# Automatic grease lubrication pump

**Who needs it and why**
Owners of trailers and excavators lose pins and bearings because greasing by hand gets skipped. They need a 12 V pump that carries its own grease and sends measured doses to the bearings while the machine works.

**What it must do**
- Carry at least 10 litres of NLGI 2 grease.
- Deliver at least 3.5 cm³/min at its highest setting and 2.5 cm³/min or less at its lowest.
- Feed three lines equally, 0.3 to 0.5 cm³ to each per round.
- Pump against 150 bar. Limit the pressure, with the limit adjustable at least from 50 to 300 bar.
- Let the owner set run and rest times on the unit.
- Warn of low grease and of a blocked line, and show which line it is.
- Allow two more pumped circuits to be added later.

**What it must fit**
- 12 V vehicle supply, 6 A at most.
- Four M12 bolts in an upright machine face: 199 mm apart across, 300 mm apart in height. The height spacing varies by up to 8 mm between machines.
- Customer's lines: JIC 4 swivel nuts. Workshop filling hose: 1/4 NPT male.
- Space, without cables: 450 mm wide, 410 mm deep, 700 mm high.
- 35 kg at most when full.

**Where it works**
- Outdoors, -20 to 60 °C, in mud and over rough ground with a full tank.
- Cleaned with pressure washers: the electrics must meet IP69K. The tank may breathe.

**Business**
- 2,000 units a year.
- Factory cost of at most 650 euros, with tooling spread over three years.
- Processes and suppliers are open.

---

**What the grease asks for**

Two numbers pull against each other: a tiny flow, 3.5 cm³/min, and a high pressure, up to 300 bar. A gear pump leaks too much at that ratio, so I take a piston. I size the pressure parts for about 350 bar, to leave room above that.

A 6 mm piston has 28.3 mm² and meets 352 bar with 995 N. On an eccentric of 4.5 mm throw that is 4.5 N m before friction. An 8 mm piston would turn more slowly for the same flow, but it needs 8 N m from the same throw. I keep 6 mm.

The supply allows 72 W. A bought worm gearmotor of 60 W gives 12 N m at 21 rpm and draws 5 A. The remaining torque is for stirring, because stiff grease doesn't flow to a piston by itself. I estimate 3 N m for stirring at room temperature and 9 N m in the cold.

**A narrow, stacked tank**

Stirring torque decides the tank. A squat tank 200 mm high needs a 252 mm bore for 10 litres. For the same wiped height, drag torque grows with the square of the radius, so it rises by a factor of 1.6 and the cold estimate alone passes 12 N m. I choose a 200 mm bore and build upward.

A single moulding would be 392 mm tall, with a core to match. The cost aim speaks for two moulds instead: an extension 108 mm high, used twice, and a reservoir of 176 mm with the roof. All are smoked, see-through polycarbonate, so the level shows. They screw together on 221 x 3 threads with an O-ring at each joint, and a nylon adapter joins them to the pump.

**Getting grease to the piston**

The stirring paddle sits on the motor's shaft. Its blade slopes down at 40° and presses grease through a perforated plate into the cam chamber. An acetal wiper peels grease off the wall of the lowest section only, since a taller one would cost torque. A fixed paddle hangs from the roof and keeps the charge from turning as one lump. Its lower end is steadied by the shaft.

The perforated plate also holds the shaft's upper bearing, close above the cam. A ridge on it swings a magnet outward once a turn. Grease drags the magnet back in; in an empty tank it stays out and passes over a reed switch.

**A pump element that comes out whole**

Barrel, piston, springs and check ball form one steel cartridge in an M22 x 1.5 port. In the pump, high pressure stays inside steel and reaches the housing only as thrust: 995 N over a thread cylinder of π x 22 x 12.85 = 888 mm², about 1.1 MPa. That is low for glass-filled nylon, so I prefer it to a heavier aluminium casting; tightening, creep at 60 °C and fatigue are still to be tested. The housing has three ports, two of them plugged for later circuits.

The piston travels 9 mm and starts pumping once it has shut the 4 mm inlet. Without a spacer 6.5 mm of travel works: 28.3 x 6.5 x 21 = 3.9 cm³/min. Each 1.5 mm spacer under the holder takes away 1.5 mm, giving 3.0 and 2.1. I deliver it with one. The piston seals by 0.01 mm of play in a honed bore, so both are hardened.

**Three equal doses and a blocked line**

Parallel injectors would each need the line vented after every shot, and one blocked line could go unnoticed. I choose a progressive divider: three spools, each of which opens the way for the next. A spool of 6.5 mm moving 6 mm displaces 33.2 x 6 = 199 mm³. Both strokes go to one outlet, so each line gets 0.4 cm³ a round. A switch on one spool counts the rounds.

If a line blocks, everything stops and pressure rises. A switch closes at 200 bar, and an indicator on that section shows which line it is. The relief valve opens at 240 bar as delivered. Its 5 mm ball seals on a circle of 1.7 mm, so about 55 N of spring holds it, and a screw sets it from 35 to 345 bar.

The three bases are identical, and so are the three spool blocks. Each block meets its base at seven ports, sealed by O-rings in 6.5 mm recesses. Even with all of them at 345 bar the lift is 7 x 33.2 x 34.5 = 8 kN, shared by two M6 screws of class 12.9.

**Hanging it on the machine**

The divider stack is 118 mm high. Under a pump of 635 mm it would make 753 mm, over the limit, so it goes on a wing beside the pump. The bracket is folded from 5 mm steel, with slotted ears for the M12 bolts. The pump hangs on three M8 bolts: two pass through steel limiters and one enters a brass insert, so the preload doesn't rest on nylon.

The grease's centre of mass lies about 380 mm up, far above those bolts. A band at 366 to 391 mm therefore ties the tank to a stainless support on the bracket.

**Making and buying**

At 2,000 a year moulds pay for the housing, cover, adapter, tank, plate and level flap. They ask for draft and walls near 3 to 4 mm; element ports and the bearing seat are machined afterwards. Sheet parts are laser-cut and folded, which needs no dedicated tools. Divider blocks are milled and drilled from steel, and spools and pistons are turned, hardened and ground. I buy the gearmotor, seals, bearing, gauge, fill and outlet valves, fittings, switches and sockets.

**Order of assembly**

Seal, bushes, board, sockets and motor go into the housing first, then the cover on its gasket. From above follow the eccentric, cam ring and perforated plate, and from the side the element. Then come adapter, paddle and tank. The pump is bolted to the bracket and the band tightened. Outlet cross, fill valve and relief valve follow, then the wing, with divider, manifold and feed tube already on it. Then gauge, riser tube and cables are fitted.

**Check against the brief**

- Tank: met, about 12 litres up to the vent, against 10.
- Output: not yet shown. Full strokes at 21 rpm give 3.9 down to 2.1 cm³/min, against 3.5 and 2.5; the motor's speed at light load and the filling must still be measured.
- Three equal doses: met, 0.4 cm³ each, within 0.3 to 0.5.
- Pumping against 150 bar: the cam needs 424 N x 4.5 mm = 1.9 N m before friction. With 3 N m of stirring that makes 4.9 of 12 N m: met when warm; see the cold below.
- Pressure limit: 35 to 345 bar by calculation, against 50 to 300. The feed tube, 10 x 1.5, sees about 100 MPa at its bore at the top setting. The whole line is still to be proof-tested.
- Times and warnings: not complete. The panel has openings for four keys, a display and lamps, and level, pressure and cycle switches are fitted. The board's circuit and software, and the indicators' trip pressure between 150 and 240 bar, aren't in the model yet. With the relief set below 200 bar the pressure switch stays open, and the cycle switch alone reports a blocked line; whether the indicators still show which one is to be tested. Indicators that stay quiet at 150 bar can't trip below it, so a lower limit needs another set of three, still to be chosen; its extra cost must be put to the buyer. They trip between the lines' working pressure and that limit, and screw into the same G1/8 ports.
- Two more circuits: the ports are there; motor load with three elements is to be tested.
- Supply: met when running, 5 A at the motor's rating against 6 A. The start isn't, until the board has a current limit. At 12 N m and 21 rpm the motor gives 26 W, so its winding drops at most 6.8 V at 5 A and lets at least about 9 A through at standstill. The board must therefore ramp the motor up and hold it to 5.5 A, which leaves 0.5 A for the board itself, its lamps and the switches. This slows the start and limits its torque, so starting in cold grease is to be tested.
- Machine bolts: met. The slots give 7.5 mm at the top and 3 mm at the bottom either way, together 10.5 mm against 8.
- Lines and filling hose: met, JIC 4 outlets and a 1/4 NPT ball valve.
- Space: met, 405 wide, 365 deep, 635 high, against 450, 410 and 700.
- Mass: met by estimate, 19 kg dry plus 11 kg of grease, so 30 kg against 35.
- -20 to 60 °C: to be tested. In cold grease, stirring and the cam's peak at full pressure together exceed 12 N m, though the mean doesn't. At 150 bar they come to 10.9 N m, by estimate. Blade and wiper must shrink until the peaks fit. The board must stop the motor once it has stood at its current limit for 3 s, a little longer than a turn takes.
- IP69K: to be tested, on the housing and on the switches and plugs outside it. The tank is vented.
- Rough ground: to be tested. The band pulls on a lip 20 mm wide and 4 mm thick. One g forward on the grease, about 110 N at 17.5 mm, bends it to 36 MPa, so a jolt of about 5.8 g would take it to the steel's yield of 210 MPa and load the tank's neck. A lip of 2 mm would be lighter, but would yield at about 1.5 g. The jolts on the machines must still be measured to settle it, and the lip widened if they or fatigue demand it.
- Cost: not costed. Quotes, with the moulds spread over 6,000 pumps, must come to 650 euros at most. The repeated extension, the identical divider blocks and the folded sheet parts serve it.

Two more weaknesses stay open, and I must ask the buyer about them. One blocked line starves all three bearings until it is cleared; a bearing that can't wait needs its own circuit. The motor's screws are reached only from an emptied bowl, unless they move below it.

design.py (build123d, millimetres) builds the pieces and their assembly, and ends with product, the parts list, where each made piece names the folder of its shop programs. Its other words: bodies: what moves as one, the first standing still; joins: how the copies of a body hold; joints: a tree, each at 0 in the pose drawn; stops: copies that meet at the end of a range; followers: pushed along until they touch; springs: their two ends; order: each copy with the way it comes from, and how far; show: about six seconds of the product at work; stands: false if it is held, hung or bolted down; mounted: what a wall, door or bench holds; yearly: how many are made in a year; spec: the ratings, loads, sizes and flows of such a product; harnesses: wires and cables with their ends, holds and runs, cut to length; fills: oil, gas, sand, potting or vacuum in a vessel, not drawn. Part 1 of 3:

FILE: design.py
"""Automatic grease pump, 12 V, 12 litres, with a three-section divider valve on a steel bracket."""
from functools import cache
from math import acos, atan, cos, hypot, pi, radians, sin, sqrt, tan

from build123d import *


X, Y, Z = Vector(1, 0, 0), Vector(0, 1, 0), Vector(0, 0, 1)
ADD, CUT = Mode.ADD, Mode.SUBTRACT

VOLTS, WATTS, BAR = 12, 60, 352

# Threads: major diameter, pitch
NPT4, G4, G8 = (13.7, 1.411), (13.16, 1.337), (9.73, 0.907)  # 1/4 NPT, G1/4, G1/8
M5, M6, M8, M10, M10F, M12F, M14F, M16F, M22F = (5, 0.8), (6, 1), (8, 1.25), (10, 1.5), (10, 1), (12, 1), (14, 1), (16, 1.5), (22, 1.5)
NECK_THREAD, TANK_THREAD, CAP_THREAD = (181, 3), (221, 3), (36, 2)
# Tapped pipe ports are parallel and seal on their faces (ISO 1179), so their plugs have heads
ENGAGE4, ENGAGE8, ENGAGE_FILL = 10, 8, 12  # how far the pipe threads screw in

# Bracket and wing
PLATE, BEND_R = 5, 6
BACK_HALF, BACK_BOTTOM, BACK_TOP, SIDE_TOP = 65, 50, 393, 292
EAR_Y, EAR_TIP, EAR_TOP, EAR_H, NOTCH_Y = -98, 116, 350, 75, -82
SIDE_IN, SIDE_OUT = BACK_HALF + BEND_R, BACK_HALF + BEND_R + PLATE
EAR_HOLE_X, EAR_HOLE_D, EAR_SLOTS = 99.5, 13, ((326, 27), (26, 18))  # for M12 bolts: height, length
MOUNT_X, MOUNT_Z, MOUNT_LOW = 81, 165, 70
BAR_HALF, BAR_H, WINDOW_H, WINDOW_Y = 95, 40, 50, -33
PUMP_BOLTS, LOW_BOLT = [(-MOUNT_X, MOUNT_Z), (MOUNT_X, MOUNT_Z)], (0, MOUNT_LOW)
SUPPORT_BOLTS = [(-38, 379), (38, 379)]
WING_BOLTS = [(-58, 272), (-58, 78)]
WING_Y, WING_EDGE, WING_STEP, WING_PEAK, WING_TOP, WING_BOTTOM = -20, -205, -144, 332, 296, 45
WING_FLANGE_Y, FOOT_Y = -76, 38
SPARE_HOLES = [(-194, 185), (-158, 185)]
# Band and its support
STRIP, SUPPORT_T, SHELF_Z, SUPPORT_TOP, SUPPORT_HALF, CRADLE_HALF, LIP_HALF, LIP_TOP = 2, 4, 357, 397, 53, 62, 10, 391
BAND_Z, BAND_W, BAND_T = 366, 25, 0.8

# Housing, about the pump's axis
AXIS_Y, WALL, DRAFT, PRESS = 134, 4, 1, 0.06  # PRESS: the interference of what is pressed into it
BODY_R, BODY_BACK, PLINTH = 93, 122, 6
RIM_Z, PLINTH_Z, FLOOR_Z, DECK_Z, NECK_Z, TOP_Z, LUG_TOP = 34, 46, 128, 147, 163, 176, 178
BOWL_R, WELL_R, LUG_FACE, SEAT_Y = 86.4, 72, -116, -115.8
PORT_Z, PORT_OFFSET, PORT_FACE, PORT_D, PORT_SEAL_D, PORT_SEAL_L = 145, 3, 94, 32, 24, 9.5
PORT_ANGLES = (180, 90, 0)  # the element sits in the first
FILL_Y, FILL_FACE, FILL_END = 62, -82, -22
MOTOR_SCREWS = [(25.4 * cos(radians(a)), 25.4 * sin(radians(a))) for a in (90, 210, 330)]
BUSH_D, BUSH_BORE, BUSH_FLANGE, BUSH_RECESS = 9, 6.4, (16, 2), (13, 1.15)  # steel bushes for the motor's screws, each on a 9 x 1.5 O-ring
SEAL_SHAFT, SEAL_D, SEAL_H, MOTOR_SPIGOT = 15, 24, 7, 6  # one bore takes the shaft seal and centres the motor
KEY_RIBS, KEY_RIB_W = (30, 75, 150, 210, 255, 300), 3.8  # unevenly spaced, so that the perforated plate goes on one way only
LUG_D, LIMITER, INSERT, INSERT_FLANGE = 19, (8.6, 12, AXIS_Y - PLATE + SEAT_Y), (11, 12.7), (14, 1.3)  # steel and brass take the bolts' preload
PROBE_AT = (37, 37)
COVER_SCREWS = [(s * x, y) for x, y in ((62, 69.7), (93.3, 0), (93.3, -70), (60, -122.3)) for s in (-1, 1)]
GASKET, GASKET_GAP, COVER_T, COVER_H, PAD_D = 3, 2, 3, 9, 5.8
SOCKETS = [(84, 16), (72, -15)]  # on the side pad: from the axis toward the back, above the panel's middle
# Front panel, about the middle of the overlay
PANEL_Y, PANEL_HALF, PANEL_Z, PANEL_SINK, MEMBRANE_T, OVERLAY_T = 100, 44, 81.5, 0.7, 0.15, 0.4
OVERLAY, BOARD, BOARD_CORNER, STANDOFF, BOARD_HOLE = (75, 83), (72, 82, 1.6), 2, 5, 3.2
CHEEK, CHEEK_Z = [(44.3, 79.8), (52, 76.4), (52, 85), (44.3, 85)], (71.5, 95.5)  # the shallow notch at each side of the panel
DISPLAY_AT, DISPLAY = (-10, 24.5), (42, 15)
LAMPS = [(27.5, 31.5 - 12 * i) for i in range(5)] + [(-28, y) for y in (5, -5.5, -11.5, -17.5)] + [(-6.5, 5), (-6.5, -11.5)]
KEYS, KEY, KEY_H = [(x, -28) for x in (-23, -8, 8, 23)], (10.5, 9), 8  # the keys stand 0.3 behind the membrane
BOARD_SCREWS = [(s * x, y) for x, y in ((15.5, -36), (32, 13.5)) for s in (-1, 1)]
GUARD_SCREWS, GUARD_Y = [(-49, 132), (49, 132)], 84  # they hold nothing until a guard is fitted over the keys

# Tank
RING_R, TANK_R, TANK_WALL, SPIGOT = 114, 103.5, 3.5, 14
SEAM_Z, EXTENSION_H, RESERVOIR_H, ROOF_R = 210, 108, 176, 102
TANK_TURN, VENT_Z, VENT_D, VENT_RIM, CAP_X, NECK_H, NECK_PLAIN = 218, 150, 6, 9, -66, 16, 3
ROOF_RIBS, RIB_TURN, ROOF_RIB = 8, 22.5, (2, 6)
CAP_D, CAP_H, CAP_BORE, CAP_AF, CAP_HEX = 46, 33, 27, 41, 14
BAFFLE_X, BAFFLE_Y, BAFFLE_L, BAFFLE_FLANGE, BAFFLE_SHORT = (20, 60), 29, 352, 14, 15
BAFFLE_SCREWS, BOSS_H, EYE_D, STEADY_D = [(28, 0), (52, 0), (40, -40)], 12, 9.6, 8

# Drive
SHAFT_D, THROW, CAM_Z, CAM_H, JOURNAL_D, RING_D, RING_H, CAM_FLANGE = 12, 4.5, 136, 19, 30, 40, 12, (36, 3)
BEARING_Z, BEARING_H, PADDLE_Z, SLEEVE_D, SHAFT_FLATS = 156, 8, 210, 17, 8
PADDLE_T, ARM_HALF, ARM_TIP, ARM_X, ARM_TOP, BLADE_X, BLADE_L, BLADE_ANGLE = 4, 20, 10, 87, 90, (-58, -20), 32, 40
PIVOT_Y, SHOULDER_L, FLAP_PLAY, FLAP_L, FLAP_DROP, FLAP_FLOOR = 42, 16, 0.25, 24, 31, 1.5
FLAP_OUT, FLAP_SWING, STOP_R, STOP_D = 169, [-6, 50], 12, 4  # its heading as the control cam leaves it, its swing from there, its stop pin
RIDGE_AXIS, RIDGE_R, RIDGE_H, RIDGE_ARC = Rot(Z=155) * Pos(X=17), 30, 8, 128  # the control cam
WIPER_T, WIPER_Z, WIPER_SCREWS = 2, (14, 95), (30, 75)

# Pump element; _U: distance from the pump's axis
PISTON_D, PISTON_L, HEAD_D, HEAD_H = 6, 39.5, 17, 4
COIL_SEAT_D, COIL_SEAT_L, COIL_LEAD = 12.1, 3, 1  # the return spring's end coils grip a seat on piston and barrel, so the element comes out whole
FIT = 0.01  # piston and spools seal by this play; they are sorted and matched to their bores
BARREL_U, BARREL_L, NOSE_D, NOSE_L, BARREL_D, INLET_AT, SEAT_AT, CHAMBER_D = 38, 43, 11, 12, 16, 19, 30, 8.5
BARREL_FLATS = (14, 8)  # for a spanner: across, wide
HOLDER_U, HOLDER_AF, HOLDER_HEX, HOLDER_HEX_L, SOCKET_L, PORT_PLUG_L = 71, 27, 24.5, 7.5, 11, 36
SPACER_T = 1.5  # one spacer gives 3 cm3/min, none 3.9, two 2.1
SEAL_GROOVE = (18, 2.65, 20.8)  # start, width, root
PISTON_U = RING_D / 2 - THROW
CHECK_BALL, RELIEF_BALL = 7, 5
RELIEF_AF, RELIEF_L, RELIEF_SEAT, RELIEF_CONE, RELIEF_VENT = 17, 45, 15, 140, 21  # the ball seals in the cone on a circle of 1.7, which a tap on the ball coins
CHECK_Z = SEAT_AT + sqrt(CHECK_BALL**2 - PISTON_D**2) / 2
RELIEF_Z = RELIEF_SEAT + RELIEF_BALL / 2 / sin(radians(RELIEF_CONE / 2))
# Springs: wire, outside, active coils, free length, fitted length
RETURN_SPRING = (1.6, 15, 7, 37.5, BARREL_U + NOSE_L - PISTON_U - HEAD_H)
CHECK_SPRING, RELIEF_SPRING = (0.5, 6.5, 4, 11.6, 10.05), (1.2, 6.4, 8, 19.8, 16.4)  # the balls lift at 0.4 and 240 bar
CHECK_NEST, RELIEF_NEST = 2.15, 1.5  # from the ball's centre to its spring

# Divider: x across, y out from the wing, z along the stack
DIVIDER_X, DIVIDER_Z, HALF, SECTION, BASE_T, BLOCK_T = -173, 271, 38.1, 23.4, 28, 32
INLET_H, END_H, BOLT_X, BOLT_IN = 26, 22, 20.5, 12
SPOOL_Y, SPOOL_Z, OUTLET_Y, OUTLET_Z, TELL_X, TELL_Z = 15, 4.5, 12, 3.5, 10, -4  # TELL: the pressure indicators' ports
ROW_Z, SWITCH_X, OUT_X, END_X, PASSAGE, RECESS = -6.5, 8, 16, 25.5, 2.5, (6.5, 1.15)
SUPPLY_Y, LINK_Y, LINK_X, RETURN_X, LINK_Z = 22, 18, 17, 8, 7.5
JOINT_PORTS = [(0, SUPPLY_Y)] + [(s * x, LINK_Y) for x in (LINK_X, RETURN_X) for s in (-1, 1)]
# The ports lie on both sides of the screws' line, so that pressure doesn't prise the block up
FACE_PORTS = [(0, ROW_Z)] + [(s * x, z) for x, z in ((SWITCH_X, ROW_Z), (OUT_X, ROW_Z), (END_X, SPOOL_Z)) for s in (-1, 1)]
TIE_RODS, BLOCK_SCREWS, BLOCK_SINK = [(-33, 23), (33, 23), (0, 5)], [(-25, -4.5), (25, -4.5)], 6.3  # rods of class 8.8, screws of 12.9
OUTLET_DROOPS = (40, 55)  # the elbows of the two inner outlets lead forward and down, clear of bracket and cycle switch
SPOOL_D, SPOOL_STROKE, PLUG_L, LANDS, WAIST_D = 6.5, 6, 8, (2, 14, 22), 4
SPOOL_HALF = HALF - PLUG_L - SPOOL_STROKE / 2
# Manifold, from its lower outer corner on the wing
MANIFOLD_AT, MANIFOLD = (-203, WING_Y, 17), (54, 48, 70)
MANIFOLD_BOLTS, MANIFOLD_Y, MANIFOLD_IN, MANIFOLD_OUT, FEED_X = [(8, 9), (44, 59)], 28, 26, 42, 13
# Plumbing: how far each leg of a fitting reaches from its centre
MALE, FEMALE, NUT, GRIP, NIPPLE = 28, 21, 38, 12, 22
STEP = MALE + FEMALE - ENGAGE4
FEED_TUBE, RISER_TUBE = (10, 1.5, 20), (6, 1, 14)  # outside, wall, bend radius
GAUGE_LEAN, GAUGE_DROOP, RELIEF_TURN, VALVE_TURN, FEED_DROOP = 17, 7, 24, 15, 65


def facing(origin, way, across=None):
    return Plane(origin=origin, x_dir=across, z_dir=way)


def outline(points, plane=Plane.XY):
    """A closed face; a third number rounds that corner."""
    face = Face(Wire.make_polygon([p[:2] for p in points]))
    for x, y, *radius in points:
        if radius:
            face = face.fillet_2d(radius[0], [face.vertices().sort_by_distance((x, y, 0))[0]])
    return plane * face


def revolved(points):
    return Solid.revolve(outline(points, Plane.XZ), 360, Axis.Z)


def turn(points, plane=Plane.XY, mode=ADD):
    """Revolves (r, z) points about the z of a plane, or of each plane in a list."""
    add([p * revolved(points) for p in (plane if isinstance(plane, list) else [plane])], mode=mode)


def upright(places):
    return [Plane((x, y, 0)) for x, y in places]


def rod(d, start, end, plane=Plane.XY, mode=ADD, draft=0):
    turn([(0, start), (d / 2, start), (d / 2 - abs(end - start) * tan(radians(draft)), end), (0, end)], plane, mode)


def prism(face, way, mode=ADD):
    add(Solid.extrude(face, way), mode=mode)


def hexagon(flats, start, end, plane=Plane.XY, mode=ADD):
    corners = [(flats / sqrt(3) * cos(radians(a)), flats / sqrt(3) * sin(radians(a))) for a in range(0, 360, 60)]
    prism(outline(corners, plane.offset(start)), plane.z_dir * (end - start), mode)


def box(x0, x1, y0, y1, z0, z1, mode=ADD):
    prism(outline([(x0, y0), (x1, y0), (x1, y1), (x0, y1)], Plane.XY.offset(z0)), Z * (z1 - z0), mode)


def hole(at, along, d, depth, flat=False):
    """Depth is that of the full diameter."""
    return {"at": Vector(at), "along": Vector(along).normalized(), "d": d, "depth": depth, "angle": 180 if flat else 118}


def point_of(h):
    return h["d"] / 2 * tan(radians(90 - h["angle"] / 2))


def tapped(at, along, thread, length, depth, flat=False):
    return hole(at, along, round(thread[0] - thread[1], 1), depth, flat) | {"thread": thread, "length": length}


def pipe_port(at, along):
    return tapped(at, along, G8, ENGAGE8 + 1.5, ENGAGE8 + 3)


def slanted(start, end, past=0.0):
    way = Vector(end) - Vector(start)
    return hole(start, way, PASSAGE, way.length + past) | {"slanted": True}


def drill(holes):
    cuts = []
    for h in holes:
        plane, r, lead = facing(h["at"], h["along"]), h["d"] / 2, -2 * ("slanted" in h)
        mouth = [(h["thread"][0] / 2, 0), (h["thread"][0] / 2, h["length"]), (r, h["length"])] if "thread" in h else [(r, lead)]
        cuts.append(plane * revolved([(0, lead), *mouth, (r, h["depth"]), (0, h["depth"] + point_of(h))]))
        if "countersink" in h:
            cuts.append(plane * revolved([(0, 0), (h["countersink"] / 2, 0), (0, h["countersink"] / 2)]))
    add(cuts, mode=CUT)


def lean(z):
    """How far the housing's drafted wall has drawn in at this height."""
    return (z - RIM_Z) * tan(radians(DRAFT))


def wall_plane(way, reach):
    way = Vector(way)
    return facing(way * (reach - lean(PANEL_Z)) + Z * PANEL_Z, way + Z * tan(radians(DRAFT)), Z.cross(way))


PANEL, SIGNAL_SIDE, POWER_SIDE = wall_plane(Y, PANEL_Y), wall_plane(-X, BODY_R), wall_plane(X, BODY_R)
PORTS = [Plane(Rot(Z=a) * facing((0, PORT_OFFSET, PORT_Z), X, Y).location) for a in PORT_ANGLES]
SOCKET_PLANES = [Plane(SIGNAL_SIDE.location * Pos(u, v, 1)) for u, v in SOCKETS]
FILL_PORT, GUARDS = facing((0, FILL_Y, DECK_Z), -X), [facing((x, 0, z), Y) for x, z in GUARD_SCREWS]
POWER_PLANE = Plane(POWER_SIDE.location * Pos(-75, 0, 0))


# ---------------------------------------------------------------- Bracket
def make_bracket():
    outer, inner, ear_in = BEND_R + PLATE, BEND_R, EAR_Y + PLATE
    with BuildPart() as bracket:
        prism(outline([(0, 0), (0, -PLATE), (SIDE_IN, -PLATE, inner), (SIDE_IN, EAR_Y, outer), (EAR_TIP, EAR_Y),
                       (EAR_TIP, ear_in), (SIDE_OUT, ear_in, inner), (SIDE_OUT, 0, outer)]), Z * EAR_TOP)
        prism(outline(bracket_side(), Plane.YZ), X * EAR_TIP, Mode.INTERSECT)
        prism(outline([(0, 0), (EAR_TIP, 0, 5), (EAR_TIP, EAR_H, 5), (SIDE_OUT + 1, EAR_H),
                       (SIDE_OUT + 1, EAR_TOP - EAR_H), (EAR_TIP, EAR_TOP - EAR_H, 5), (EAR_TIP, EAR_TOP, 5), (0, EAR_TOP)], Plane.XZ), Y * EAR_Y, Mode.INTERSECT)
        prism(outline([(0, SIDE_TOP), (BACK_HALF, SIDE_TOP), (BACK_HALF, BACK_TOP, 10), (0, BACK_TOP)], Plane.XZ), -Y * PLATE)
        box(BACK_HALF - PLATE, EAR_TIP, WINDOW_Y, 0, MOUNT_Z - WINDOW_H / 2, MOUNT_Z + WINDOW_H / 2, CUT)
        with BuildSketch(Plane.XZ.offset(-ear_in)):
            for z, length in EAR_SLOTS:
                with Locations((EAR_HOLE_X, z)):
                    SlotOverall(length, EAR_HOLE_D, rotation=90)
        extrude(amount=PLATE, mode=CUT)
        mirror(about=Plane.YZ)
        drill([hole((x, 0, z), -Y, 9, PLATE) for x, z in [LOW_BOLT, *SUPPORT_BOLTS]])
        drill([hole((-SIDE_OUT, y, z), X, 9, PLATE) for y, z in WING_BOLTS])
    return bracket.part


def make_pump_bar():
    with BuildPart() as bar:
        with BuildSketch():
            RectangleRounded(2 * BAR_HALF, BAR_H, 5)
            with GridLocations(2 * MOUNT_X, 0, 2, 1):
                Circle(4.5, mode=CUT)
        extrude(amount=PLATE)
    return bar.part


def bracket_side():
    """A side's outline in y and z, from the back plate's lower edge round to its upper."""
    return [(0, BACK_BOTTOM), (-15, BACK_BOTTOM), (NOTCH_Y, 0), (EAR_Y, 0), (EAR_Y, EAR_H), (NOTCH_Y, EAR_H, 3), (NOTCH_Y, EAR_TOP - EAR_H, 3),
            (EAR_Y, EAR_TOP - EAR_H), (EAR_Y, EAR_TOP), (NOTCH_Y, EAR_TOP), (-15, SIDE_TOP), (0, SIDE_TOP)]


STACK_HALF = 1.5 * SECTION
DIVIDER_BOLTS = [(DIVIDER_X + sx * BOLT_X, DIVIDER_Z + sz * (STACK_HALF + BOLT_IN)) for sz in (1, -1) for sx in (-1, 1)]
WING_HOLES = DIVIDER_BOLTS + SPARE_HOLES + [(MANIFOLD_AT[0] + x, MANIFOLD_AT[2] + z) for x, z in MANIFOLD_BOLTS]
WING_ROOT = -SIDE_OUT - PLATE - BEND_R
WING_UPPER = [(WING_STEP + 6, WING_TOP, 5), (WING_STEP, WING_PEAK, 5), (WING_EDGE, WING_PEAK, 5)]


def make_wing():
    outer, back = BEND_R + PLATE, WING_Y - PLATE
    with BuildPart() as wing:
        prism(outline([(WING_EDGE, outer), (WING_STEP, outer), (WING_STEP, WING_BOTTOM, 5), (WING_ROOT, WING_BOTTOM), (WING_ROOT, WING_TOP), *WING_UPPER],
                      Plane.XZ.offset(-WING_Y)), -Y * PLATE)
        prism(outline([(WING_ROOT - 1, WING_Y), (WING_ROOT - 1, back), (-SIDE_OUT - PLATE, back, BEND_R), (-SIDE_OUT - PLATE, WING_FLANGE_Y), (-SIDE_OUT, WING_FLANGE_Y),
                       (-SIDE_OUT, WING_Y, outer)], Plane.XY.offset(WING_BOTTOM)), Z * (WING_TOP - WING_BOTTOM))
        prism(outline([(back, outer + 1), (back, 0, outer), (FOOT_Y, 0), (FOOT_Y, PLATE), (WING_Y, PLATE, BEND_R), (WING_Y, outer + 1)],
                      Plane.YZ.offset(WING_EDGE)), X * (WING_STEP - WING_EDGE))
        fillet(wing.edges().filter_by(Axis.Z).group_by(Axis.Y)[-1] + wing.edges().filter_by(Axis.X).group_by(Axis.Y)[0], 5)
        drill([hole((x, WING_Y, z), -Y, 7, PLATE) for x, z in WING_HOLES])
        drill([hole((-SIDE_OUT, y, z), -X, 9, PLATE) for y, z in WING_BOLTS])
    return wing.part


LIP_Y = AXIS_Y - TANK_R


def make_band_support():
    t, top = SUPPORT_T, SHELF_Z + SUPPORT_T
    with BuildPart() as support:
        prism(outline([(0, SUPPORT_TOP), (0, SHELF_Z, 2 * t), (3 * t, SHELF_Z), (3 * t, top), (t, top, t), (t, SUPPORT_TOP)],
                      Plane.YZ.offset(-SUPPORT_HALF)), X * 2 * SUPPORT_HALF)
        fillet(support.edges().filter_by(Axis.Y).group_by(Axis.Z)[-1], 5)
        prism(cradle().moved(Pos(Z=SHELF_Z)), Z * t)
        prism(outline([(LIP_Y - 3 * t, SHELF_Z), (LIP_Y, SHELF_Z, 2 * t), (LIP_Y, LIP_TOP), (LIP_Y - t, LIP_TOP), (LIP_Y - t, top, t),
                       (LIP_Y - 3 * t, top)], Plane.YZ.offset(-LIP_HALF)), X * 2 * LIP_HALF)
        drill([hole((x, 0, z), Y, 9, t) for x, z in SUPPORT_BOLTS])
    return support.part


def cradle():
    """The shelf that the tank leans on, notched for the lip that the band goes round."""
    with BuildSketch() as shelf:
        add(outline([(-SUPPORT_HALF, 3 * SUPPORT_T), (SUPPORT_HALF, 3 * SUPPORT_T), (CRADLE_HALF, 42, 5), (48, 46), (-48, 46), (-CRADLE_HALF, 42, 5)]))
        with Locations((0, AXIS_Y)):
            Circle(TANK_R + 0.2, mode=CUT)
        with Locations((0, LIP_Y - 3 * SUPPORT_T)):
            Rectangle(2 * (LIP_HALF + SUPPORT_T), 20, align=(Align.CENTER, Align.MIN), mode=CUT)
    return shelf.face()


# ---------------------------------------------------------------- Housing
def plan(grow, z=0):
    """The housing's D-shaped plan, grown all round."""
    with BuildSketch() as sketch:
        Circle(BODY_R + grow)
        Rectangle(2 * (BODY_R + grow), BODY_BACK + grow, align=(Align.CENTER, Align.MAX))
        fillet(sketch.vertices().group_by(Axis.Y)[0], 14 + grow)
    return sketch.face().moved(Pos(Z=z))


def panel_plan(grow, z=0):
    half, front = PANEL_HALF + grow, PANEL_Y + grow
    return outline([(-half - 1.5, 60), (half + 1.5, 60), (half, front, 7 + grow), (-half, front, 7 + grow)], Plane.XY.offset(z))


def key_ribs(width):
    """The ribs in the bowl that carry, centre and key the perforated plate."""
    foot = outline([(BOWL_R - 6, -width / 2), (BOWL_R + 1, -width / 2), (BOWL_R + 1, width / 2), (BOWL_R - 6, width / 2)], Plane.XY.offset(DECK_Z))
    return [Rot(Z=a) * Solid.extrude_taper(foot, Z * (TOP_Z - 3 - DECK_Z), DRAFT) for a in KEY_RIBS]


@cache
def housing_shell():
    """The housing without the openings that its slides form."""
    under_deck = DECK_Z - WALL
    with BuildPart() as housing:
        extrude(plan(0, RIM_Z), DECK_Z - RIM_Z, taper=DRAFT)
        extrude(plan(PLINTH, RIM_Z), PLINTH_Z + 2 - RIM_Z, taper=DRAFT)
        loft([plan(PLINTH - lean(PLINTH_Z + 2), PLINTH_Z + 2), plan(-1, PLINTH_Z + 6)], ruled=True)
        add(Solid.extrude_taper(panel_plan(0, RIM_Z), Z * (FLOOR_Z + 2 - RIM_Z), DRAFT).split(facing((0, PANEL_Y, FLOOR_Z - 1), (0, 0.05, 1)), Keep.BOTTOM))
        turn([(0, DECK_Z), (BODY_R - lean(DECK_Z), DECK_Z), (NECK_THREAD[0] / 2, NECK_Z), (NECK_THREAD[0] / 2, TOP_Z), (0, TOP_Z)])
        # Back wall with the three mounting bosses
        lug = Solid.extrude_taper(plan(-lean(DECK_Z), DECK_Z), Z * (LUG_TOP - DECK_Z), DRAFT)
        add(lug.split(facing((0, LUG_FACE, LUG_TOP), (0, 1, 0.025)), Keep.BOTTOM))
        for s in (-1, 1):
            seat = outline([(SEAT_Y, MOUNT_Z - 9), (LUG_FACE + 9, MOUNT_Z - 9), (LUG_FACE + 9, LUG_TOP), (LUG_FACE, LUG_TOP)], Plane.YZ.offset(s * (MOUNT_X - 9)))
            prism(seat, s * X * 25, CUT)
            rib = Solid.extrude_taper(outline([(s * 64 - 1.5, LUG_FACE - 2), (s * 64 + 1.5, LUG_FACE - 2), (s * 64 + 1.5, -61), (s * 64 - 1.5, -61)], Plane.XY.offset(DECK_Z)), Z * 30, DRAFT)
            add([rib.split(top, Keep.BOTTOM) for top in (facing((0, LUG_FACE, LUG_TOP - 4), (0, 0.65, 1)), Plane.XY.offset(NECK_Z - 3))])  # under the thread's jaws
        rod(LUG_D, -LUG_FACE, AXIS_Y - PLATE, [facing((x, 0, z), -Y) for x, z in PUMP_BOLTS], draft=DRAFT)
        rod(LUG_D, 2.5 - LUG_FACE, AXIS_Y - INSERT_FLANGE[1], facing((0, 0, MOUNT_LOW), -Y), draft=DRAFT)
        # Motor room, open below, and the grease bowl above it
        extrude(plan(-WALL, RIM_Z), under_deck - RIM_Z, taper=DRAFT, mode=CUT)
        extrude(plan(PLINTH - 3.5, RIM_Z), PLINTH_Z - RIM_Z, taper=DRAFT, mode=CUT)
        extrude(panel_plan(-WALL, RIM_Z), FLOOR_Z - WALL - RIM_Z, taper=DRAFT, mode=CUT)
        turn([(0, FLOOR_Z - WALL), (WELL_R + 2, FLOOR_Z - WALL, 11), (WELL_R + WALL, under_deck), (0, under_deck)])
        turn([(0, -FILL_END), (8.5, -FILL_END), (9, 48), (10.25, 55), (10, -FILL_FACE), (0, -FILL_FACE)], FILL_PORT)
        turn([(0, DECK_Z), (BOWL_R - 0.3, DECK_Z), (BOWL_R, TOP_Z), (0, TOP_Z)], mode=CUT)
        turn([(0, 66), (13.8, 66), (14, 82.5), (PORT_D / 2 + 0.1, 84.5), (PORT_D / 2, PORT_FACE), (0, PORT_FACE)], PORTS)
        turn([(0, FLOOR_Z), (WELL_R - 2, FLOOR_Z, 7), (WELL_R, DECK_Z), (WELL_R + 1, TOP_Z), (0, TOP_Z)], mode=CUT)
        add(key_ribs(KEY_RIB_W))
        rod(SEAL_D + 2 * WALL, FLOOR_Z - WALL, FLOOR_Z - SEAL_H - MOTOR_SPIGOT, draft=DRAFT)
        rod(SEAL_D, FLOOR_Z - SEAL_H - MOTOR_SPIGOT, FLOOR_Z, mode=CUT)
        rod(BUSH_D - PRESS, FLOOR_Z - WALL, FLOOR_Z, upright(MOTOR_SCREWS), CUT)
        rod(BUSH_RECESS[0], FLOOR_Z - BUSH_RECESS[1], FLOOR_Z, upright(MOTOR_SCREWS), CUT)
        rod(12.4, FLOOR_Z - WALL, FLOOR_Z, upright([PROBE_AT]), CUT)
        rod(8.8, PLINTH_Z + 1, RIM_Z, upright(COVER_SCREWS), draft=DRAFT)
        rod(2.8, RIM_Z, RIM_Z + 12.5, upright(COVER_SCREWS), CUT)
        rod(7.5, 74.8, GUARD_Y, GUARDS, draft=DRAFT)
        pad = outline([(54, -28, 3), (100, -28, 3), (100, 34, 3), (54, 34, 3)], SIGNAL_SIDE.offset(-1))
        extrude(pad, 2, taper=10)
        for s in (-1, 1):
            prism(outline([(s * x, y) for x, y in CHEEK], Plane.XY.offset(CHEEK_Z[0])), Z * (CHEEK_Z[1] - CHEEK_Z[0]), CUT)
    return housing.part


@cache
def housing_moulding():
    with BuildPart() as housing:
        add(housing_shell())
        turn([(0, 62), (9.7, 62), (10.1, 84), (11.6, 85), (11.8, PORT_FACE), (0, PORT_FACE)], PORTS, CUT)  # cored, then bored and tapped
        rod(11.6, -FILL_FACE, -FILL_END, FILL_PORT, CUT, draft=0.8)
        rod(LIMITER[1] - PRESS, -AXIS_Y, SEAT_Y + 1, [facing((x, 0, z), Y) for x, z in PUMP_BOLTS], CUT)
        rod(INSERT[0] - PRESS, 0, INSERT[1] + 1, facing((0, -AXIS_Y, MOUNT_LOW), Y), CUT)
        rod(2.4, GUARD_Y - 7.2, GUARD_Y, GUARDS, CUT)
        for plane, d in [(p, 12.4) for p in SOCKET_PLANES] + [(POWER_PLANE, 16.4)]:
            way = Vector(plane.z_dir.X, 0, 0)
            rod(d + 0.3, 1, -7, facing(plane.origin, way), CUT, draft=DRAFT)
        with BuildSketch(PANEL):
            RectangleRounded(OVERLAY[0] + 0.8, OVERLAY[1] + 0.8, 5.4)
        extrude(amount=-PANEL_SINK, mode=CUT)
        with BuildSketch(PANEL):
            panel_openings()
        extrude(amount=WALL + 1, dir=-Y, mode=CUT)
    return housing.part


def panel_openings():
    with Locations(DISPLAY_AT):
        RectangleRounded(*DISPLAY, 1)
    with Locations(*LAMPS):
        Circle(1.7)
    with Locations(*KEYS):
        RectangleRounded(*KEY, 1.5)


HOUSING_HOLES = [h for p in PORTS for h in (tapped(p.origin + p.z_dir * PORT_FACE, -p.z_dir, M22F, 28, 30),
                                            hole(p.origin + p.z_dir * PORT_FACE, -p.z_dir, PORT_SEAL_D, PORT_SEAL_L) | {"countersink": PORT_SEAL_D + 1.2})]
HOUSING_HOLES += [tapped((FILL_FACE, FILL_Y, DECK_Z), X, G4, ENGAGE_FILL + 2, ENGAGE_FILL + 5)]
BOARD_HOLES = [hole(PANEL.from_local_coords((x, y, -PANEL_SINK)), -PANEL.z_dir, 3.4, WALL) | {"countersink": 6.8} for x, y in BOARD_SCREWS]


def make_housing():
    with BuildPart() as housing:
        add(housing_moulding())
        drill(HOUSING_HOLES + BOARD_HOLES)
    return housing.part


def make_motor_bush():
    with BuildPart() as bush:
        rod(BUSH_D, -WALL, 0)
        rod(BUSH_FLANGE[0], 0, BUSH_FLANGE[1])
        rod(BUSH_BORE, -WALL, BUSH_FLANGE[1], mode=CUT)
    return bush.part


def rim_plan(body=PLINTH, panel=0):
    return (plan(body) + panel_plan(panel)).faces()[0]


def make_cover():
    with BuildPart() as cover:
        prism(rim_plan(), -Z * COVER_T)
        prism(rim_plan(-6.3, -WALL - 0.5), Z * GASKET)  # a fence inside the gasket backs it against a wash jet
        prism(rim_plan(-8, -WALL - 2.2), Z * GASKET, CUT)
        loft([plan(-6, -COVER_T), plan(-7, -COVER_H)], ruled=True)
        loft([plan(-8.5, 0), plan(-10, COVER_T - COVER_H)], ruled=True, mode=CUT)
        for y in (-80, -40, 0, 40):
            half = sqrt((BODY_R - 8) ** 2 - max(y, 0) ** 2)
            prism(outline([(y - 1.1, COVER_T - COVER_H), (y + 1.1, COVER_T - COVER_H), (y + 0.9, -1), (y - 0.9, -1)], Plane.YZ.offset(-half)), X * 2 * half)
        rod(PAD_D, 0, GASKET_GAP, upright(COVER_SCREWS), draft=DRAFT)  # the screws clamp these pads, which set the gasket's squeeze
        rod(3.8, -COVER_T, GASKET_GAP, upright(COVER_SCREWS), CUT)
    return cover.part


def make_gasket():
    with BuildPart() as gasket:
        prism(rim_plan(), Z * GASKET)
        prism(plan(-6), Z * GASKET, CUT)
        prism(panel_plan(-WALL), Z * GASKET, CUT)
        drill([hole((x, y, 0), Z, PAD_D, GASKET) for x, y in COVER_SCREWS])
    return gasket.part


def make_membrane():
    with BuildPart() as membrane:
        with BuildSketch():
            RectangleRounded(*OVERLAY, 5)
        extrude(amount=MEMBRANE_T)
    return membrane.part


def make_overlay():
    with BuildPart() as overlay:
        with BuildSketch():
            RectangleRounded(*OVERLAY, 5)
        extrude(amount=OVERLAY_T)
        with BuildSketch():
            panel_openings()
        extrude(amount=OVERLAY_T, mode=CUT)
    return overlay.part


def make_board():
    with BuildPart() as board:
        with BuildSketch():
            RectangleRounded(*BOARD[:2], BOARD_CORNER)
            with Locations(*BOARD_SCREWS):
                Circle(BOARD_HOLE / 2, mode=CUT)
        extrude(amount=BOARD[2])
    return board.part


# ---------------------------------------------------------------- Tank
THREAD_R, BORE_R = TANK_THREAD[0] / 2, TANK_R - TANK_WALL
RING_EDGE, FUNNEL_DROP, SPIGOT_WALL = 0.8, 16.5, 4.1


def seal_groove(r, z):
    """For a 2 mm O-ring on the rim of a spigot, whose thread has the radius r. The ring is stretched over the groove's inner wall, and stays there."""
    return [(r - 3.7, z), (r - 3.7, z + 1.5), (r - 1.1, z + 1.5), (r - 1.1, z), (r, z)]


def skirt():
    """The lower end of a tank section, from its bore round the O-ring's groove to its outside."""
    return [(BORE_R + 0.3, SPIGOT + 1.5), (BORE_R + 2, SPIGOT), *seal_groove(THREAD_R, SPIGOT), (THREAD_R, 0),
            (RING_R - RING_EDGE, 0), (RING_R, RING_EDGE), (RING_R - 0.4, SPIGOT + 4.2, 2.5), (TANK_R, SPIGOT + 5.5, 1)]


def spigot(z):
    """The upper end of a tank section, from under its ring to the inside of its funnel."""
    return [(RING_R - 4, z - 15, 2.5), (RING_R - 3.7, z - 5), (RING_R - 0.05, z - 3.8), (RING_R, z - RING_EDGE), (RING_R - RING_EDGE, z), (THREAD_R, z), (THREAD_R, z + SPIGOT),
            (THREAD_R - SPIGOT_WALL, z + SPIGOT), (THREAD_R - SPIGOT_WALL - 0.3, z - 12.3, 2)]


def tick():
    """The small rib by which the sections are lined up."""
    prism(outline([(TANK_R - 1, SPIGOT + 4), (TANK_R + 2.5, SPIGOT + 4), (TANK_R + 1, SPIGOT + 20), (TANK_R - 1, SPIGOT + 20)], Plane.XZ.offset(-1)), -Y * 2)


def make_adapter():
    neck, top, seam = NECK_THREAD[0] / 2, TOP_Z - NECK_Z, SEAM_Z - NECK_Z
    with BuildPart() as adapter:
        turn([(80, top), *seal_groove(neck, top), (neck, 0), (neck + WALL, 0), (neck + 3.7, top + 4.4, 5),
              (83.6, top + 4.6, 1), (83.6, top + 9, 1), *spigot(seam), (80.3, top + 11.5, 3)])
    return adapter.part


def make_extension():
    with BuildPart() as extension:
        turn([*skirt(), (TANK_R, EXTENSION_H - 19, 2), *spigot(EXTENSION_H), (BORE_R - 0.4, EXTENSION_H - FUNNEL_DROP, 2)])
        tick()
    return extension.part


def make_reservoir():
    roof, neck = RESERVOIR_H - TANK_WALL, CAP_THREAD[0]
    with BuildPart() as reservoir:
        turn([*skirt(), (ROOF_R, RESERVOIR_H, 8), (0, RESERVOIR_H), (0, roof), (ROOF_R - TANK_WALL, roof, 4.5)])
        tick()
        field = outline([(ROOF_R - 0.1, 135), (TANK_R + 1, 135), (TANK_R + 1, RESERVOIR_H), (ROOF_R - 0.6, RESERVOIR_H)], Plane.XZ)
        revolve(field.rotate(Axis.Z, -19), Axis.Z, 38, mode=CUT)  # the shallow field round the vent
        rod(neck, RESERVOIR_H, RESERVOIR_H + NECK_H, facing((CAP_X, 0, 0), Z))
        rod(neck - 7, roof, RESERVOIR_H + NECK_H, facing((CAP_X, 0, 0), Z), CUT, draft=DRAFT)
        wide, high = ROOF_RIB
        rib = outline([(-wide / 2, roof + 1), (wide / 2, roof + 1), (wide / 2 - 0.2, roof - high), (0.2 - wide / 2, roof - high)], Plane.YZ.offset(8))
        with PolarLocations(0, ROOF_RIBS, RIB_TURN):
            add(Solid.extrude(rib, X * (ROOF_R - TANK_WALL - 7.8)))
        bosses = [Plane(Rot(Z=RIB_TURN) * Pos(x, y)) for x, y in BAFFLE_SCREWS]
        rod(9.5, roof, roof - BOSS_H, bosses, draft=DRAFT)
        rod(3.5, roof - BOSS_H, roof, bosses, CUT)
        rod(VENT_RIM, ROOF_R - 2, ROOF_R + 0.6, facing((0, 0, VENT_Z), X))
        drill([hole((TANK_R, 0, VENT_Z), -X, VENT_D, 8)])
    return reservoir.part


CAP_ROUND, CAP_SOCKET = 4, tapped((0, 0, 0), Z, CAP_THREAD, NECK_H + 4, CAP_BORE, True)
CAP_SEAL = hole((0, 0, 0), Z, 41, 1.5, True)  # for a 36 x 2 O-ring


def make_fill_cap():
    with BuildPart() as cap:
        rod(CAP_D, 0, CAP_HEX)
        hexagon(CAP_AF, CAP_HEX, CAP_H)
        turn([(0, 0), (CAP_D / 2, 0), (CAP_D / 2, CAP_H, CAP_ROUND), (0, CAP_H)], mode=Mode.INTERSECT)
        drill([CAP_SOCKET, CAP_SEAL])
    return cap.part


def make_baffle():
    """The fixed paddle: a channel, screwed to the roof and steadied by the end of the shaft."""
    (x0, x1), (toe_x, toe_y), t = BAFFLE_X, BAFFLE_SCREWS[2], STRIP
    heel, inside, edge = BAFFLE_Y - 4 * t, BAFFLE_Y - t, BAFFLE_Y - BAFFLE_FLANGE
    with BuildPart() as baffle:
        prism(outline([(heel, 0), (heel, -t), (inside, -t, t), (inside, t - BAFFLE_L, t), (heel, t - BAFFLE_L), (heel, -BAFFLE_L), (BAFFLE_Y, -BAFFLE_L, 2 * t),
                       (BAFFLE_Y, 0, 2 * t)], Plane.YZ.offset(x0)), X * (x1 - x0))
        for x, out in ((x0, -t), (x1, t)):
            prism(outline([(x - out, BAFFLE_Y), (x + 2 * out, BAFFLE_Y, 2 * t), (x + 2 * out, edge), (x + out, edge), (x + out, inside, t), (x - out, inside)],
                          Plane.XY.offset(-BAFFLE_SHORT)), Z * (2 * BAFFLE_SHORT - BAFFLE_L))
        prism(outline([(x0, heel), (x0, -8), (toe_x - 8, toe_y - 8, 5), (toe_x + 8, toe_y - 8, 5), (x1, -8), (x1, heel)]), -Z * t)
        prism(outline([(x1, heel), (-EYE_D, heel, 6), (-EYE_D, -EYE_D, 6), (8, -EYE_D, 6), (x0 + 4, 7, 6), (x1, 7, 6)], Plane.XY.offset(-BAFFLE_L)), Z * t)  # cut back for the screwdriver
        drill([hole((x, y, 0), -Z, 4.6, t) for x, y in BAFFLE_SCREWS] + [hole((0, 0, -BAFFLE_L), Z, EYE_D, t)])
    return baffle.part


# ---------------------------------------------------------------- Drive
HUB_END, BEARING_SEAT = BEARING_Z - TOP_Z, 27.94  # for a 6001


def perforated_moulding():
    """z = 0 is its top. Grease is pressed through its windows, and its ridge swings the level flap out once a turn."""
    hub, rim = HUB_END, BOWL_R - 0.6
    with BuildPart() as plate:
        turn([(11.5, 0), (rim, 0), (rim - 0.15, -8), (rim - 3, -8), (rim - 3.2, -3), (18, -3), (17.6, hub), (13.6, hub), (13.5, hub + BEARING_H), (12.6, hub + BEARING_H),
              (12.4, -3), (11.5, -3)])
        with PolarLocations(0, 8, 22.5):
            add(Solid.extrude_taper(outline([(16, 1.4), (rim - 2, 1.4), (rim - 2, -1.4), (16, -1.4)], Plane.XY.offset(-3)), -Z * 4.8, DRAFT))
        with BuildSketch():
            for radius, count, d in ((32, 8, 15), (52.3, 8, 12), (70, 16, 15)):
                with PolarLocations(radius, count, 11.25 * (count == 16)):
                    Circle(d / 2)
        extrude(amount=-3, mode=CUT)
        add([Pos(Z=-TOP_Z) * rib for rib in key_ribs(KEY_RIB_W - PRESS)], mode=CUT)  # the notches wedge on the housing's ribs, without play
        ridge = outline([(RIDGE_R - 3, 0), (RIDGE_R, 0), (RIDGE_R - 0.15, RIDGE_H), (RIDGE_R - 2.85, RIDGE_H)], Plane.XZ)
        add(RIDGE_AXIS * Solid.revolve(ridge, RIDGE_ARC, Axis.Z))
    return plate.part


def make_perforated_plate():
    with BuildPart() as plate:
        add(perforated_moulding())
        rod(BEARING_SEAT, HUB_END, HUB_END + BEARING_H, mode=CUT)
    return plate.part


CLIP_GROOVE = (CAM_FLANGE[1] + RING_H + 0.1, 1.6, 28.6)  # DIN 471, 30 x 1.5: start, width, root
CAM_RELIEF, JOURNAL_PLAY = (CAM_FLANGE[1], 1.6, JOURNAL_D - 0.8), 0.05
KEY_W, KEYWAY_TO = 4, SHAFT_D / 2 + 1.8  # DIN 6885


def groove(start, width, root, outside=50):
    turn([(root / 2, start), (outside / 2, start), (outside / 2, start + width), (root / 2, start + width)], mode=CUT)


def make_eccentric():
    with BuildPart() as eccentric:
        rod(CAM_FLANGE[0], 0, CAM_FLANGE[1])
        rod(JOURNAL_D - JOURNAL_PLAY, CAM_FLANGE[1], CAM_H)
        groove(*CAM_RELIEF)
        groove(*CLIP_GROOVE)
        drill([hole((-THROW, 0, 0), Z, SHAFT_D, CAM_H)])
        box(-THROW, KEYWAY_TO - THROW, -KEY_W / 2, KEY_W / 2, 0, CAM_H, CUT)
    return eccentric.part


@cache
def ring(bore, outside, height):
    with BuildPart() as part:
        turn([(bore / 2, 0), (outside / 2, 0), (outside / 2, height), (bore / 2, height)])
    return part.part


SLEEVE_L, SLEEVE_BORE = PADDLE_Z - BEARING_Z - BEARING_H, SHAFT_D + 0.3


def make_cam_ring():
    return ring(JOURNAL_D, RING_D, RING_H)


def make_sleeve():
    return ring(SLEEVE_BORE, SLEEVE_D, SLEEVE_L)


def drive_hole():
    with BuildSketch() as sketch:
        Circle(M10[0] / 2 + 0.1)
        Rectangle(12, SHAFT_FLATS + 0.2, mode=Mode.INTERSECT)
    return sketch.face()


def make_paddle():
    t = PADDLE_T
    with BuildPart() as paddle:
        prism(outline([(BLADE_X[0], 0), (ARM_X + t, 0, 2 * t), (ARM_X + t, ARM_TOP), (ARM_X, ARM_TOP), (ARM_X, t, t), (BLADE_X[0], t)], Plane.XZ.offset(-ARM_HALF)), -Y * 2 * ARM_HALF)
        for s in (-1, 1):
            prism(outline([(s * ARM_HALF, WIPER_SCREWS[0]), (s * ARM_HALF, ARM_TOP), (s * ARM_TIP, ARM_TOP)], Plane.YZ.offset(ARM_X)), X * t, CUT)
        # The side arm carries the level flap, whose pin runs in the slot.
        prism(outline([(-STOP_R - 7, ARM_HALF), (9, ARM_HALF), (9, PIVOT_Y + 10, 6), (-STOP_R - 7, PIVOT_Y + 10, 6)]), Z * t)
        with BuildSketch():
            SlotArc(Edge.make_circle(STOP_R, Plane((0, PIVOT_Y, 0)), FLAP_OUT + FLAP_SWING[0] + 2, FLAP_OUT + FLAP_SWING[1] - 2), STOP_D + 0.9)
        extrude(amount=t, mode=CUT)
        # The blade slopes down behind the arm and presses the grease into the bowl.
        box(*BLADE_X, -ARM_HALF - t, -ARM_HALF, 0, t)
        root = outline([(BLADE_X[0], 0), (BLADE_X[1], 0), (BLADE_X[1], t), (BLADE_X[0], t)], Plane.XZ.offset(ARM_HALF + t))
        knee = Axis((0, -ARM_HALF - t, -t), X)
        revolve(root, knee, BLADE_ANGLE)
        prism(root.rotate(knee, BLADE_ANGLE), -Y.rotate(Axis.X, BLADE_ANGLE) * BLADE_L)
        prism(drive_hole(), Z * t, CUT)
        drill([hole((ARM_X, 0, z), X, 4.5, t) for z in WIPER_SCREWS] + [hole((0, PIVOT_Y, 0), Z, 5.1, t)])
    return paddle.part


def make_wiper():
    """Its leading edge runs on the wall of the tank's lowest section, at 21 degrees to it, and peels the grease inward."""
    (low, high), face = WIPER_Z, ARM_X + PADDLE_T + WIPER_T
    edge = -sqrt((BORE_R - 0.45) ** 2 - face**2)
    with BuildPart() as wiper:
        with BuildSketch():
            add(outline([(edge, low, 4), (ARM_TIP, low, 4), (ARM_TIP, high, 4), (edge, high, 4)]))
            with Locations(*[(0, z) for z in WIPER_SCREWS]):
                Circle(2.25, mode=CUT)
        extrude(amount=WIPER_T)
    return wiper.part


FLAP_W, MAGNET_Z = SHOULDER_L - 2 * FLAP_PLAY, FLAP_FLOOR - FLAP_DROP


def make_level_flap():
    """Grease drags it inward again after the control cam; in an empty tank it stays out, and its magnet passes over the level switch."""
    post, pin = Plane((FLAP_L, 0, 0)), Plane((STOP_R, 0, 0))
    with BuildPart() as flap:
        rod(11.4, 0, -FLAP_W, draft=DRAFT)
        rod(11.2, 0, -FLAP_DROP, post, draft=DRAFT)
        add(Solid.extrude_taper(outline([(1, 1.4), (FLAP_L - 1, 1.4), (FLAP_L - 1, -1.4), (1, -1.4)]), -Z * (FLAP_W - 1), DRAFT))
        rod(STOP_D, 0, 1 - FLAP_W, pin, draft=DRAFT)
        rod(STOP_D, 0, PADDLE_T + FLAP_PLAY, pin, draft=DRAFT)
        rod(6.5, -FLAP_W, 0, mode=CUT, draft=0.5)
        turn([(0, 0), (3.5, 0), (3.08, MAGNET_Z + 5), (3.03, MAGNET_Z), (0, MAGNET_Z)], post, CUT)
    return flap.part


# ---------------------------------------------------------------- Pump element and relief valve
PISTON_RELIEF = (HEAD_H + COIL_SEAT_L, 1.6, PISTON_D - 0.6)
COIL_SEAT = [(NOSE_D, COIL_SEAT_L), (COIL_SEAT_D, COIL_SEAT_L - COIL_LEAD), (COIL_SEAT_D, 0)]  # diameter, height above the shoulder


def coil_seat(shoulder, way):
    turn([(0, COIL_SEAT_L), *[(d / 2, h) for d, h in COIL_SEAT], (0, 0)], facing((0, 0, shoulder), way))


def make_piston():
    with BuildPart() as piston:
        rod(HEAD_D, 0, HEAD_H)
        coil_seat(HEAD_H, Z)
        rod(PISTON_D - FIT, HEAD_H, PISTON_L)
        groove(*PISTON_RELIEF)
    return piston.part


BARREL_THREAD, PILOT_D = (BARREL_L - 9, BARREL_L - 3), 12.4
BARREL_CHAMBER = hole((0, 0, BARREL_L), -Z, CHAMBER_D, BARREL_L - SEAT_AT - 0.75)
BARREL_INLET = hole((BARREL_FLATS[0] / 2, 0, INLET_AT), -X, 4, BARREL_D)


def make_barrel():
    with BuildPart() as barrel:
        rod(NOSE_D, 0, NOSE_L)
        coil_seat(NOSE_L, -Z)
        rod(BARREL_D, NOSE_L, BARREL_THREAD[0] - 2)
        rod(PILOT_D, BARREL_THREAD[0] - 2, BARREL_L)
        rod(M14F[0], *BARREL_THREAD)
        across, wide = BARREL_FLATS
        for s in (-1, 1):
            box(s * across / 2, s * BARREL_D, -BARREL_D, BARREL_D, INLET_AT - wide / 2, INLET_AT + wide / 2, CUT)
        drill([hole((0, 0, 0), Z, PISTON_D, BARREL_L), BARREL_CHAMBER, BARREL_INLET])
    return barrel.part


PORT_THREAD, LAND_D = (0, 12.85), PORT_SEAL_D - 0.2
PORT_RELIEF, PORT_LEAD = (PORT_THREAD[1], 3.15, 19.6), 1.2
LAND_AT, HEX_CHAMFER = PORT_RELIEF[0] + PORT_RELIEF[1], [(HOLDER_AF - 1, 0), (HOLDER_AF + 5, 1.7)]
PIPE_TAPER, PIPE_TIP, PIPE_RELIEF = 1 / 16, 13.25, (ENGAGE4, 3.15, 11.5)  # 1/4 NPT male: taper on the diameter, diameter at the tip
PIPE_L = PIPE_RELIEF[0] + PIPE_RELIEF[1]
PIPE_SHANK = [(PIPE_TIP - 2.2, 0), (PIPE_TIP + 1.1 * PIPE_TAPER, 1.1), (NPT4[0], (NPT4[0] - PIPE_TIP) / PIPE_TAPER), (NPT4[0], PIPE_L)]
HOLDER_L = HOLDER_HEX + HOLDER_HEX_L + PIPE_L
HOLDER_PASSAGE = hole((0, 0, 0), Z, 4, HOLDER_L)
HOLDER_SOCKET = tapped((0, 0, 0), Z, M14F, SOCKET_L - 1.8, SOCKET_L, True)


def port_end(hexagon_to):
    turn([(0, 0), (M22F[0] / 2 - PORT_LEAD, 0), (M22F[0] / 2, PORT_LEAD), (M22F[0] / 2, LAND_AT), (LAND_D / 2, LAND_AT), (LAND_D / 2, HOLDER_HEX), (0, HOLDER_HEX)])
    hexagon(HOLDER_AF, HOLDER_HEX, hexagon_to)
    groove(*PORT_RELIEF)
    groove(*SEAL_GROOVE)


def pipe_end(tip=Plane.XY):
    start, _, root = PIPE_RELIEF
    turn([(0, 0), *[(d / 2, z) for d, z in PIPE_SHANK[:-1]], (NPT4[0] / 2, start), (root / 2, start), (root / 2, PIPE_L), (0, PIPE_L)], tip)


def make_port_plug():
    with BuildPart() as plug:
        port_end(PORT_PLUG_L)
        turn([*[(d / 2, PORT_PLUG_L - z) for d, z in HEX_CHAMFER], (HEX_CHAMFER[1][0] / 2, PORT_PLUG_L)], mode=CUT)
    return plug.part


def make_holder():  # the outlet is a male taper thread, which the lathe cuts true
    with BuildPart() as holder:
        port_end(HOLDER_HEX + HOLDER_HEX_L)
        pipe_end(facing((0, 0, HOLDER_L), -Z))
        drill([HOLDER_SOCKET, HOLDER_PASSAGE])
    return holder.part


def make_spacer():
    return ring(PORT_SEAL_D + 0.2, PORT_D, SPACER_T)


RELIEF_CHAMBER = tapped((0, 0, RELIEF_L), -Z, M8, 11, RELIEF_L - RELIEF_SEAT) | {"angle": RELIEF_CONE}  # the thread's end stops the screw at 345 bar

RELIEF_CHAMBER["depth"] -= point_of(RELIEF_CHAMBER)
RELIEF_INLET, RELIEF_ORIFICE = hole((0, 0, 0), Z, 4, RELIEF_SEAT - 5), hole((0, 0, 0), Z, 1.4, RELIEF_SEAT + 0.3)
RELIEF_OUTLET = hole((0, -RELIEF_AF / 2, RELIEF_VENT), Y, 3, RELIEF_AF / 2)


def make_relief_body():
    with BuildPart() as body:
        pipe_end()
        hexagon(RELIEF_AF, PIPE_L, RELIEF_L)
        drill([RELIEF_CHAMBER, RELIEF_INLET, RELIEF_ORIFICE, RELIEF_OUTLET])
    return body.part


def make_spring(wire, outside, coils, free, fitted):
    return ring(outside - 2 * wire, outside, fitted)


# ---------------------------------------------------------------- Divider
def recess(at, along):
    return hole(at, along, *RECESS, True)  # for a 3.5 x 1.5 O-ring


def vee(a, b, way, aside=0):
    """Two drillings that meet inside the block and so link two ports. Each starts in the middle of the face that its O-ring bears on."""
    a, b = Vector(a), Vector(b)
    apex = (a + b) / 2 + Y * aside + way * hypot((b - a).length / 2, aside)
    return [slanted(a, apex, 0.5), slanted(b, apex, 0.5)]


def base_holes():
    top, floor = SECTION / 2, BASE_T - RECESS[1]
    holes = [recess((x, y, top), -Z) for x, y in JOINT_PORTS] + [recess((x, BASE_T, z), -Y) for x, z in FACE_PORTS]
    holes += [hole((0, SUPPLY_Y, top), -Z, PASSAGE, SECTION), hole((0, BASE_T, ROW_Z), -Y, PASSAGE, BASE_T - SUPPLY_Y)]
    holes += [hole((x, y, top), -Z, 5.3, SECTION) for x, y in TIE_RODS]
    holes += [tapped((x, BASE_T, z), -Y, M6, 11, 12.5) for x, z in BLOCK_SCREWS]
    for s in (-1, 1):
        # Both outlets are joined, so that one is plugged and the other gives the doses of both strokes.
        holes += [pipe_port((s * HALF, OUTLET_Y, OUTLET_Z), -s * X), hole((s * HALF, OUTLET_Y, OUTLET_Z), -s * X, 3.4, HALF + 0.3)]
        holes += [slanted((s * OUT_X, floor, ROW_Z), (s * (OUT_X + 5), OUTLET_Y, OUTLET_Z)), hole((s * RETURN_X, LINK_Y, top), -Z, PASSAGE, SECTION)]
        # The section above drives this spool's ends, and this spool drives the section below.
        for up, x, z in ((1, END_X, SPOOL_Z), (-1, SWITCH_X, ROW_Z)):
            holes += [hole((s * LINK_X, LINK_Y, up * top), -up * Z, PASSAGE, top - LINK_Z), slanted((s * x, floor, z), (s * LINK_X, LINK_Y, up * LINK_Z))]
    return holes


def inlet_holes():
    port = (0, BASE_T / 2 + 2)
    return [pipe_port((*port, INLET_H), -Z), slanted((0, SUPPLY_Y, 0), (*port, INLET_H - 11)),
            *[h for s in (-1, 1) for h in vee((s * RETURN_X, LINK_Y, 0), (s * LINK_X, LINK_Y, 0), Z)],
            *[tapped((x, y, 0), Z, M5, 12, 15) for x, y in TIE_RODS], *[hole((s * BOLT_X, BASE_T, BOLT_IN), -Y, 6.6, BASE_T) for s in (-1, 1)]]


def end_holes():
    """The returns change sides here, so the last spool drives the first one back."""
    return [*[recess((x, y, 0), -Z) for x, y in JOINT_PORTS],
            *[h for s in (-1, 1) for h in vee((s * RETURN_X, LINK_Y, -RECESS[1]), (-s * LINK_X, LINK_Y, -RECESS[1]), -Z, 5 * s)],
            *[hole((x, y, 0), -Z, 5.3, END_H) for x, y in TIE_RODS], *[hole((s * BOLT_X, BASE_T, -BOLT_IN), -Y, 6.6, BASE_T) for s in (-1, 1)]]
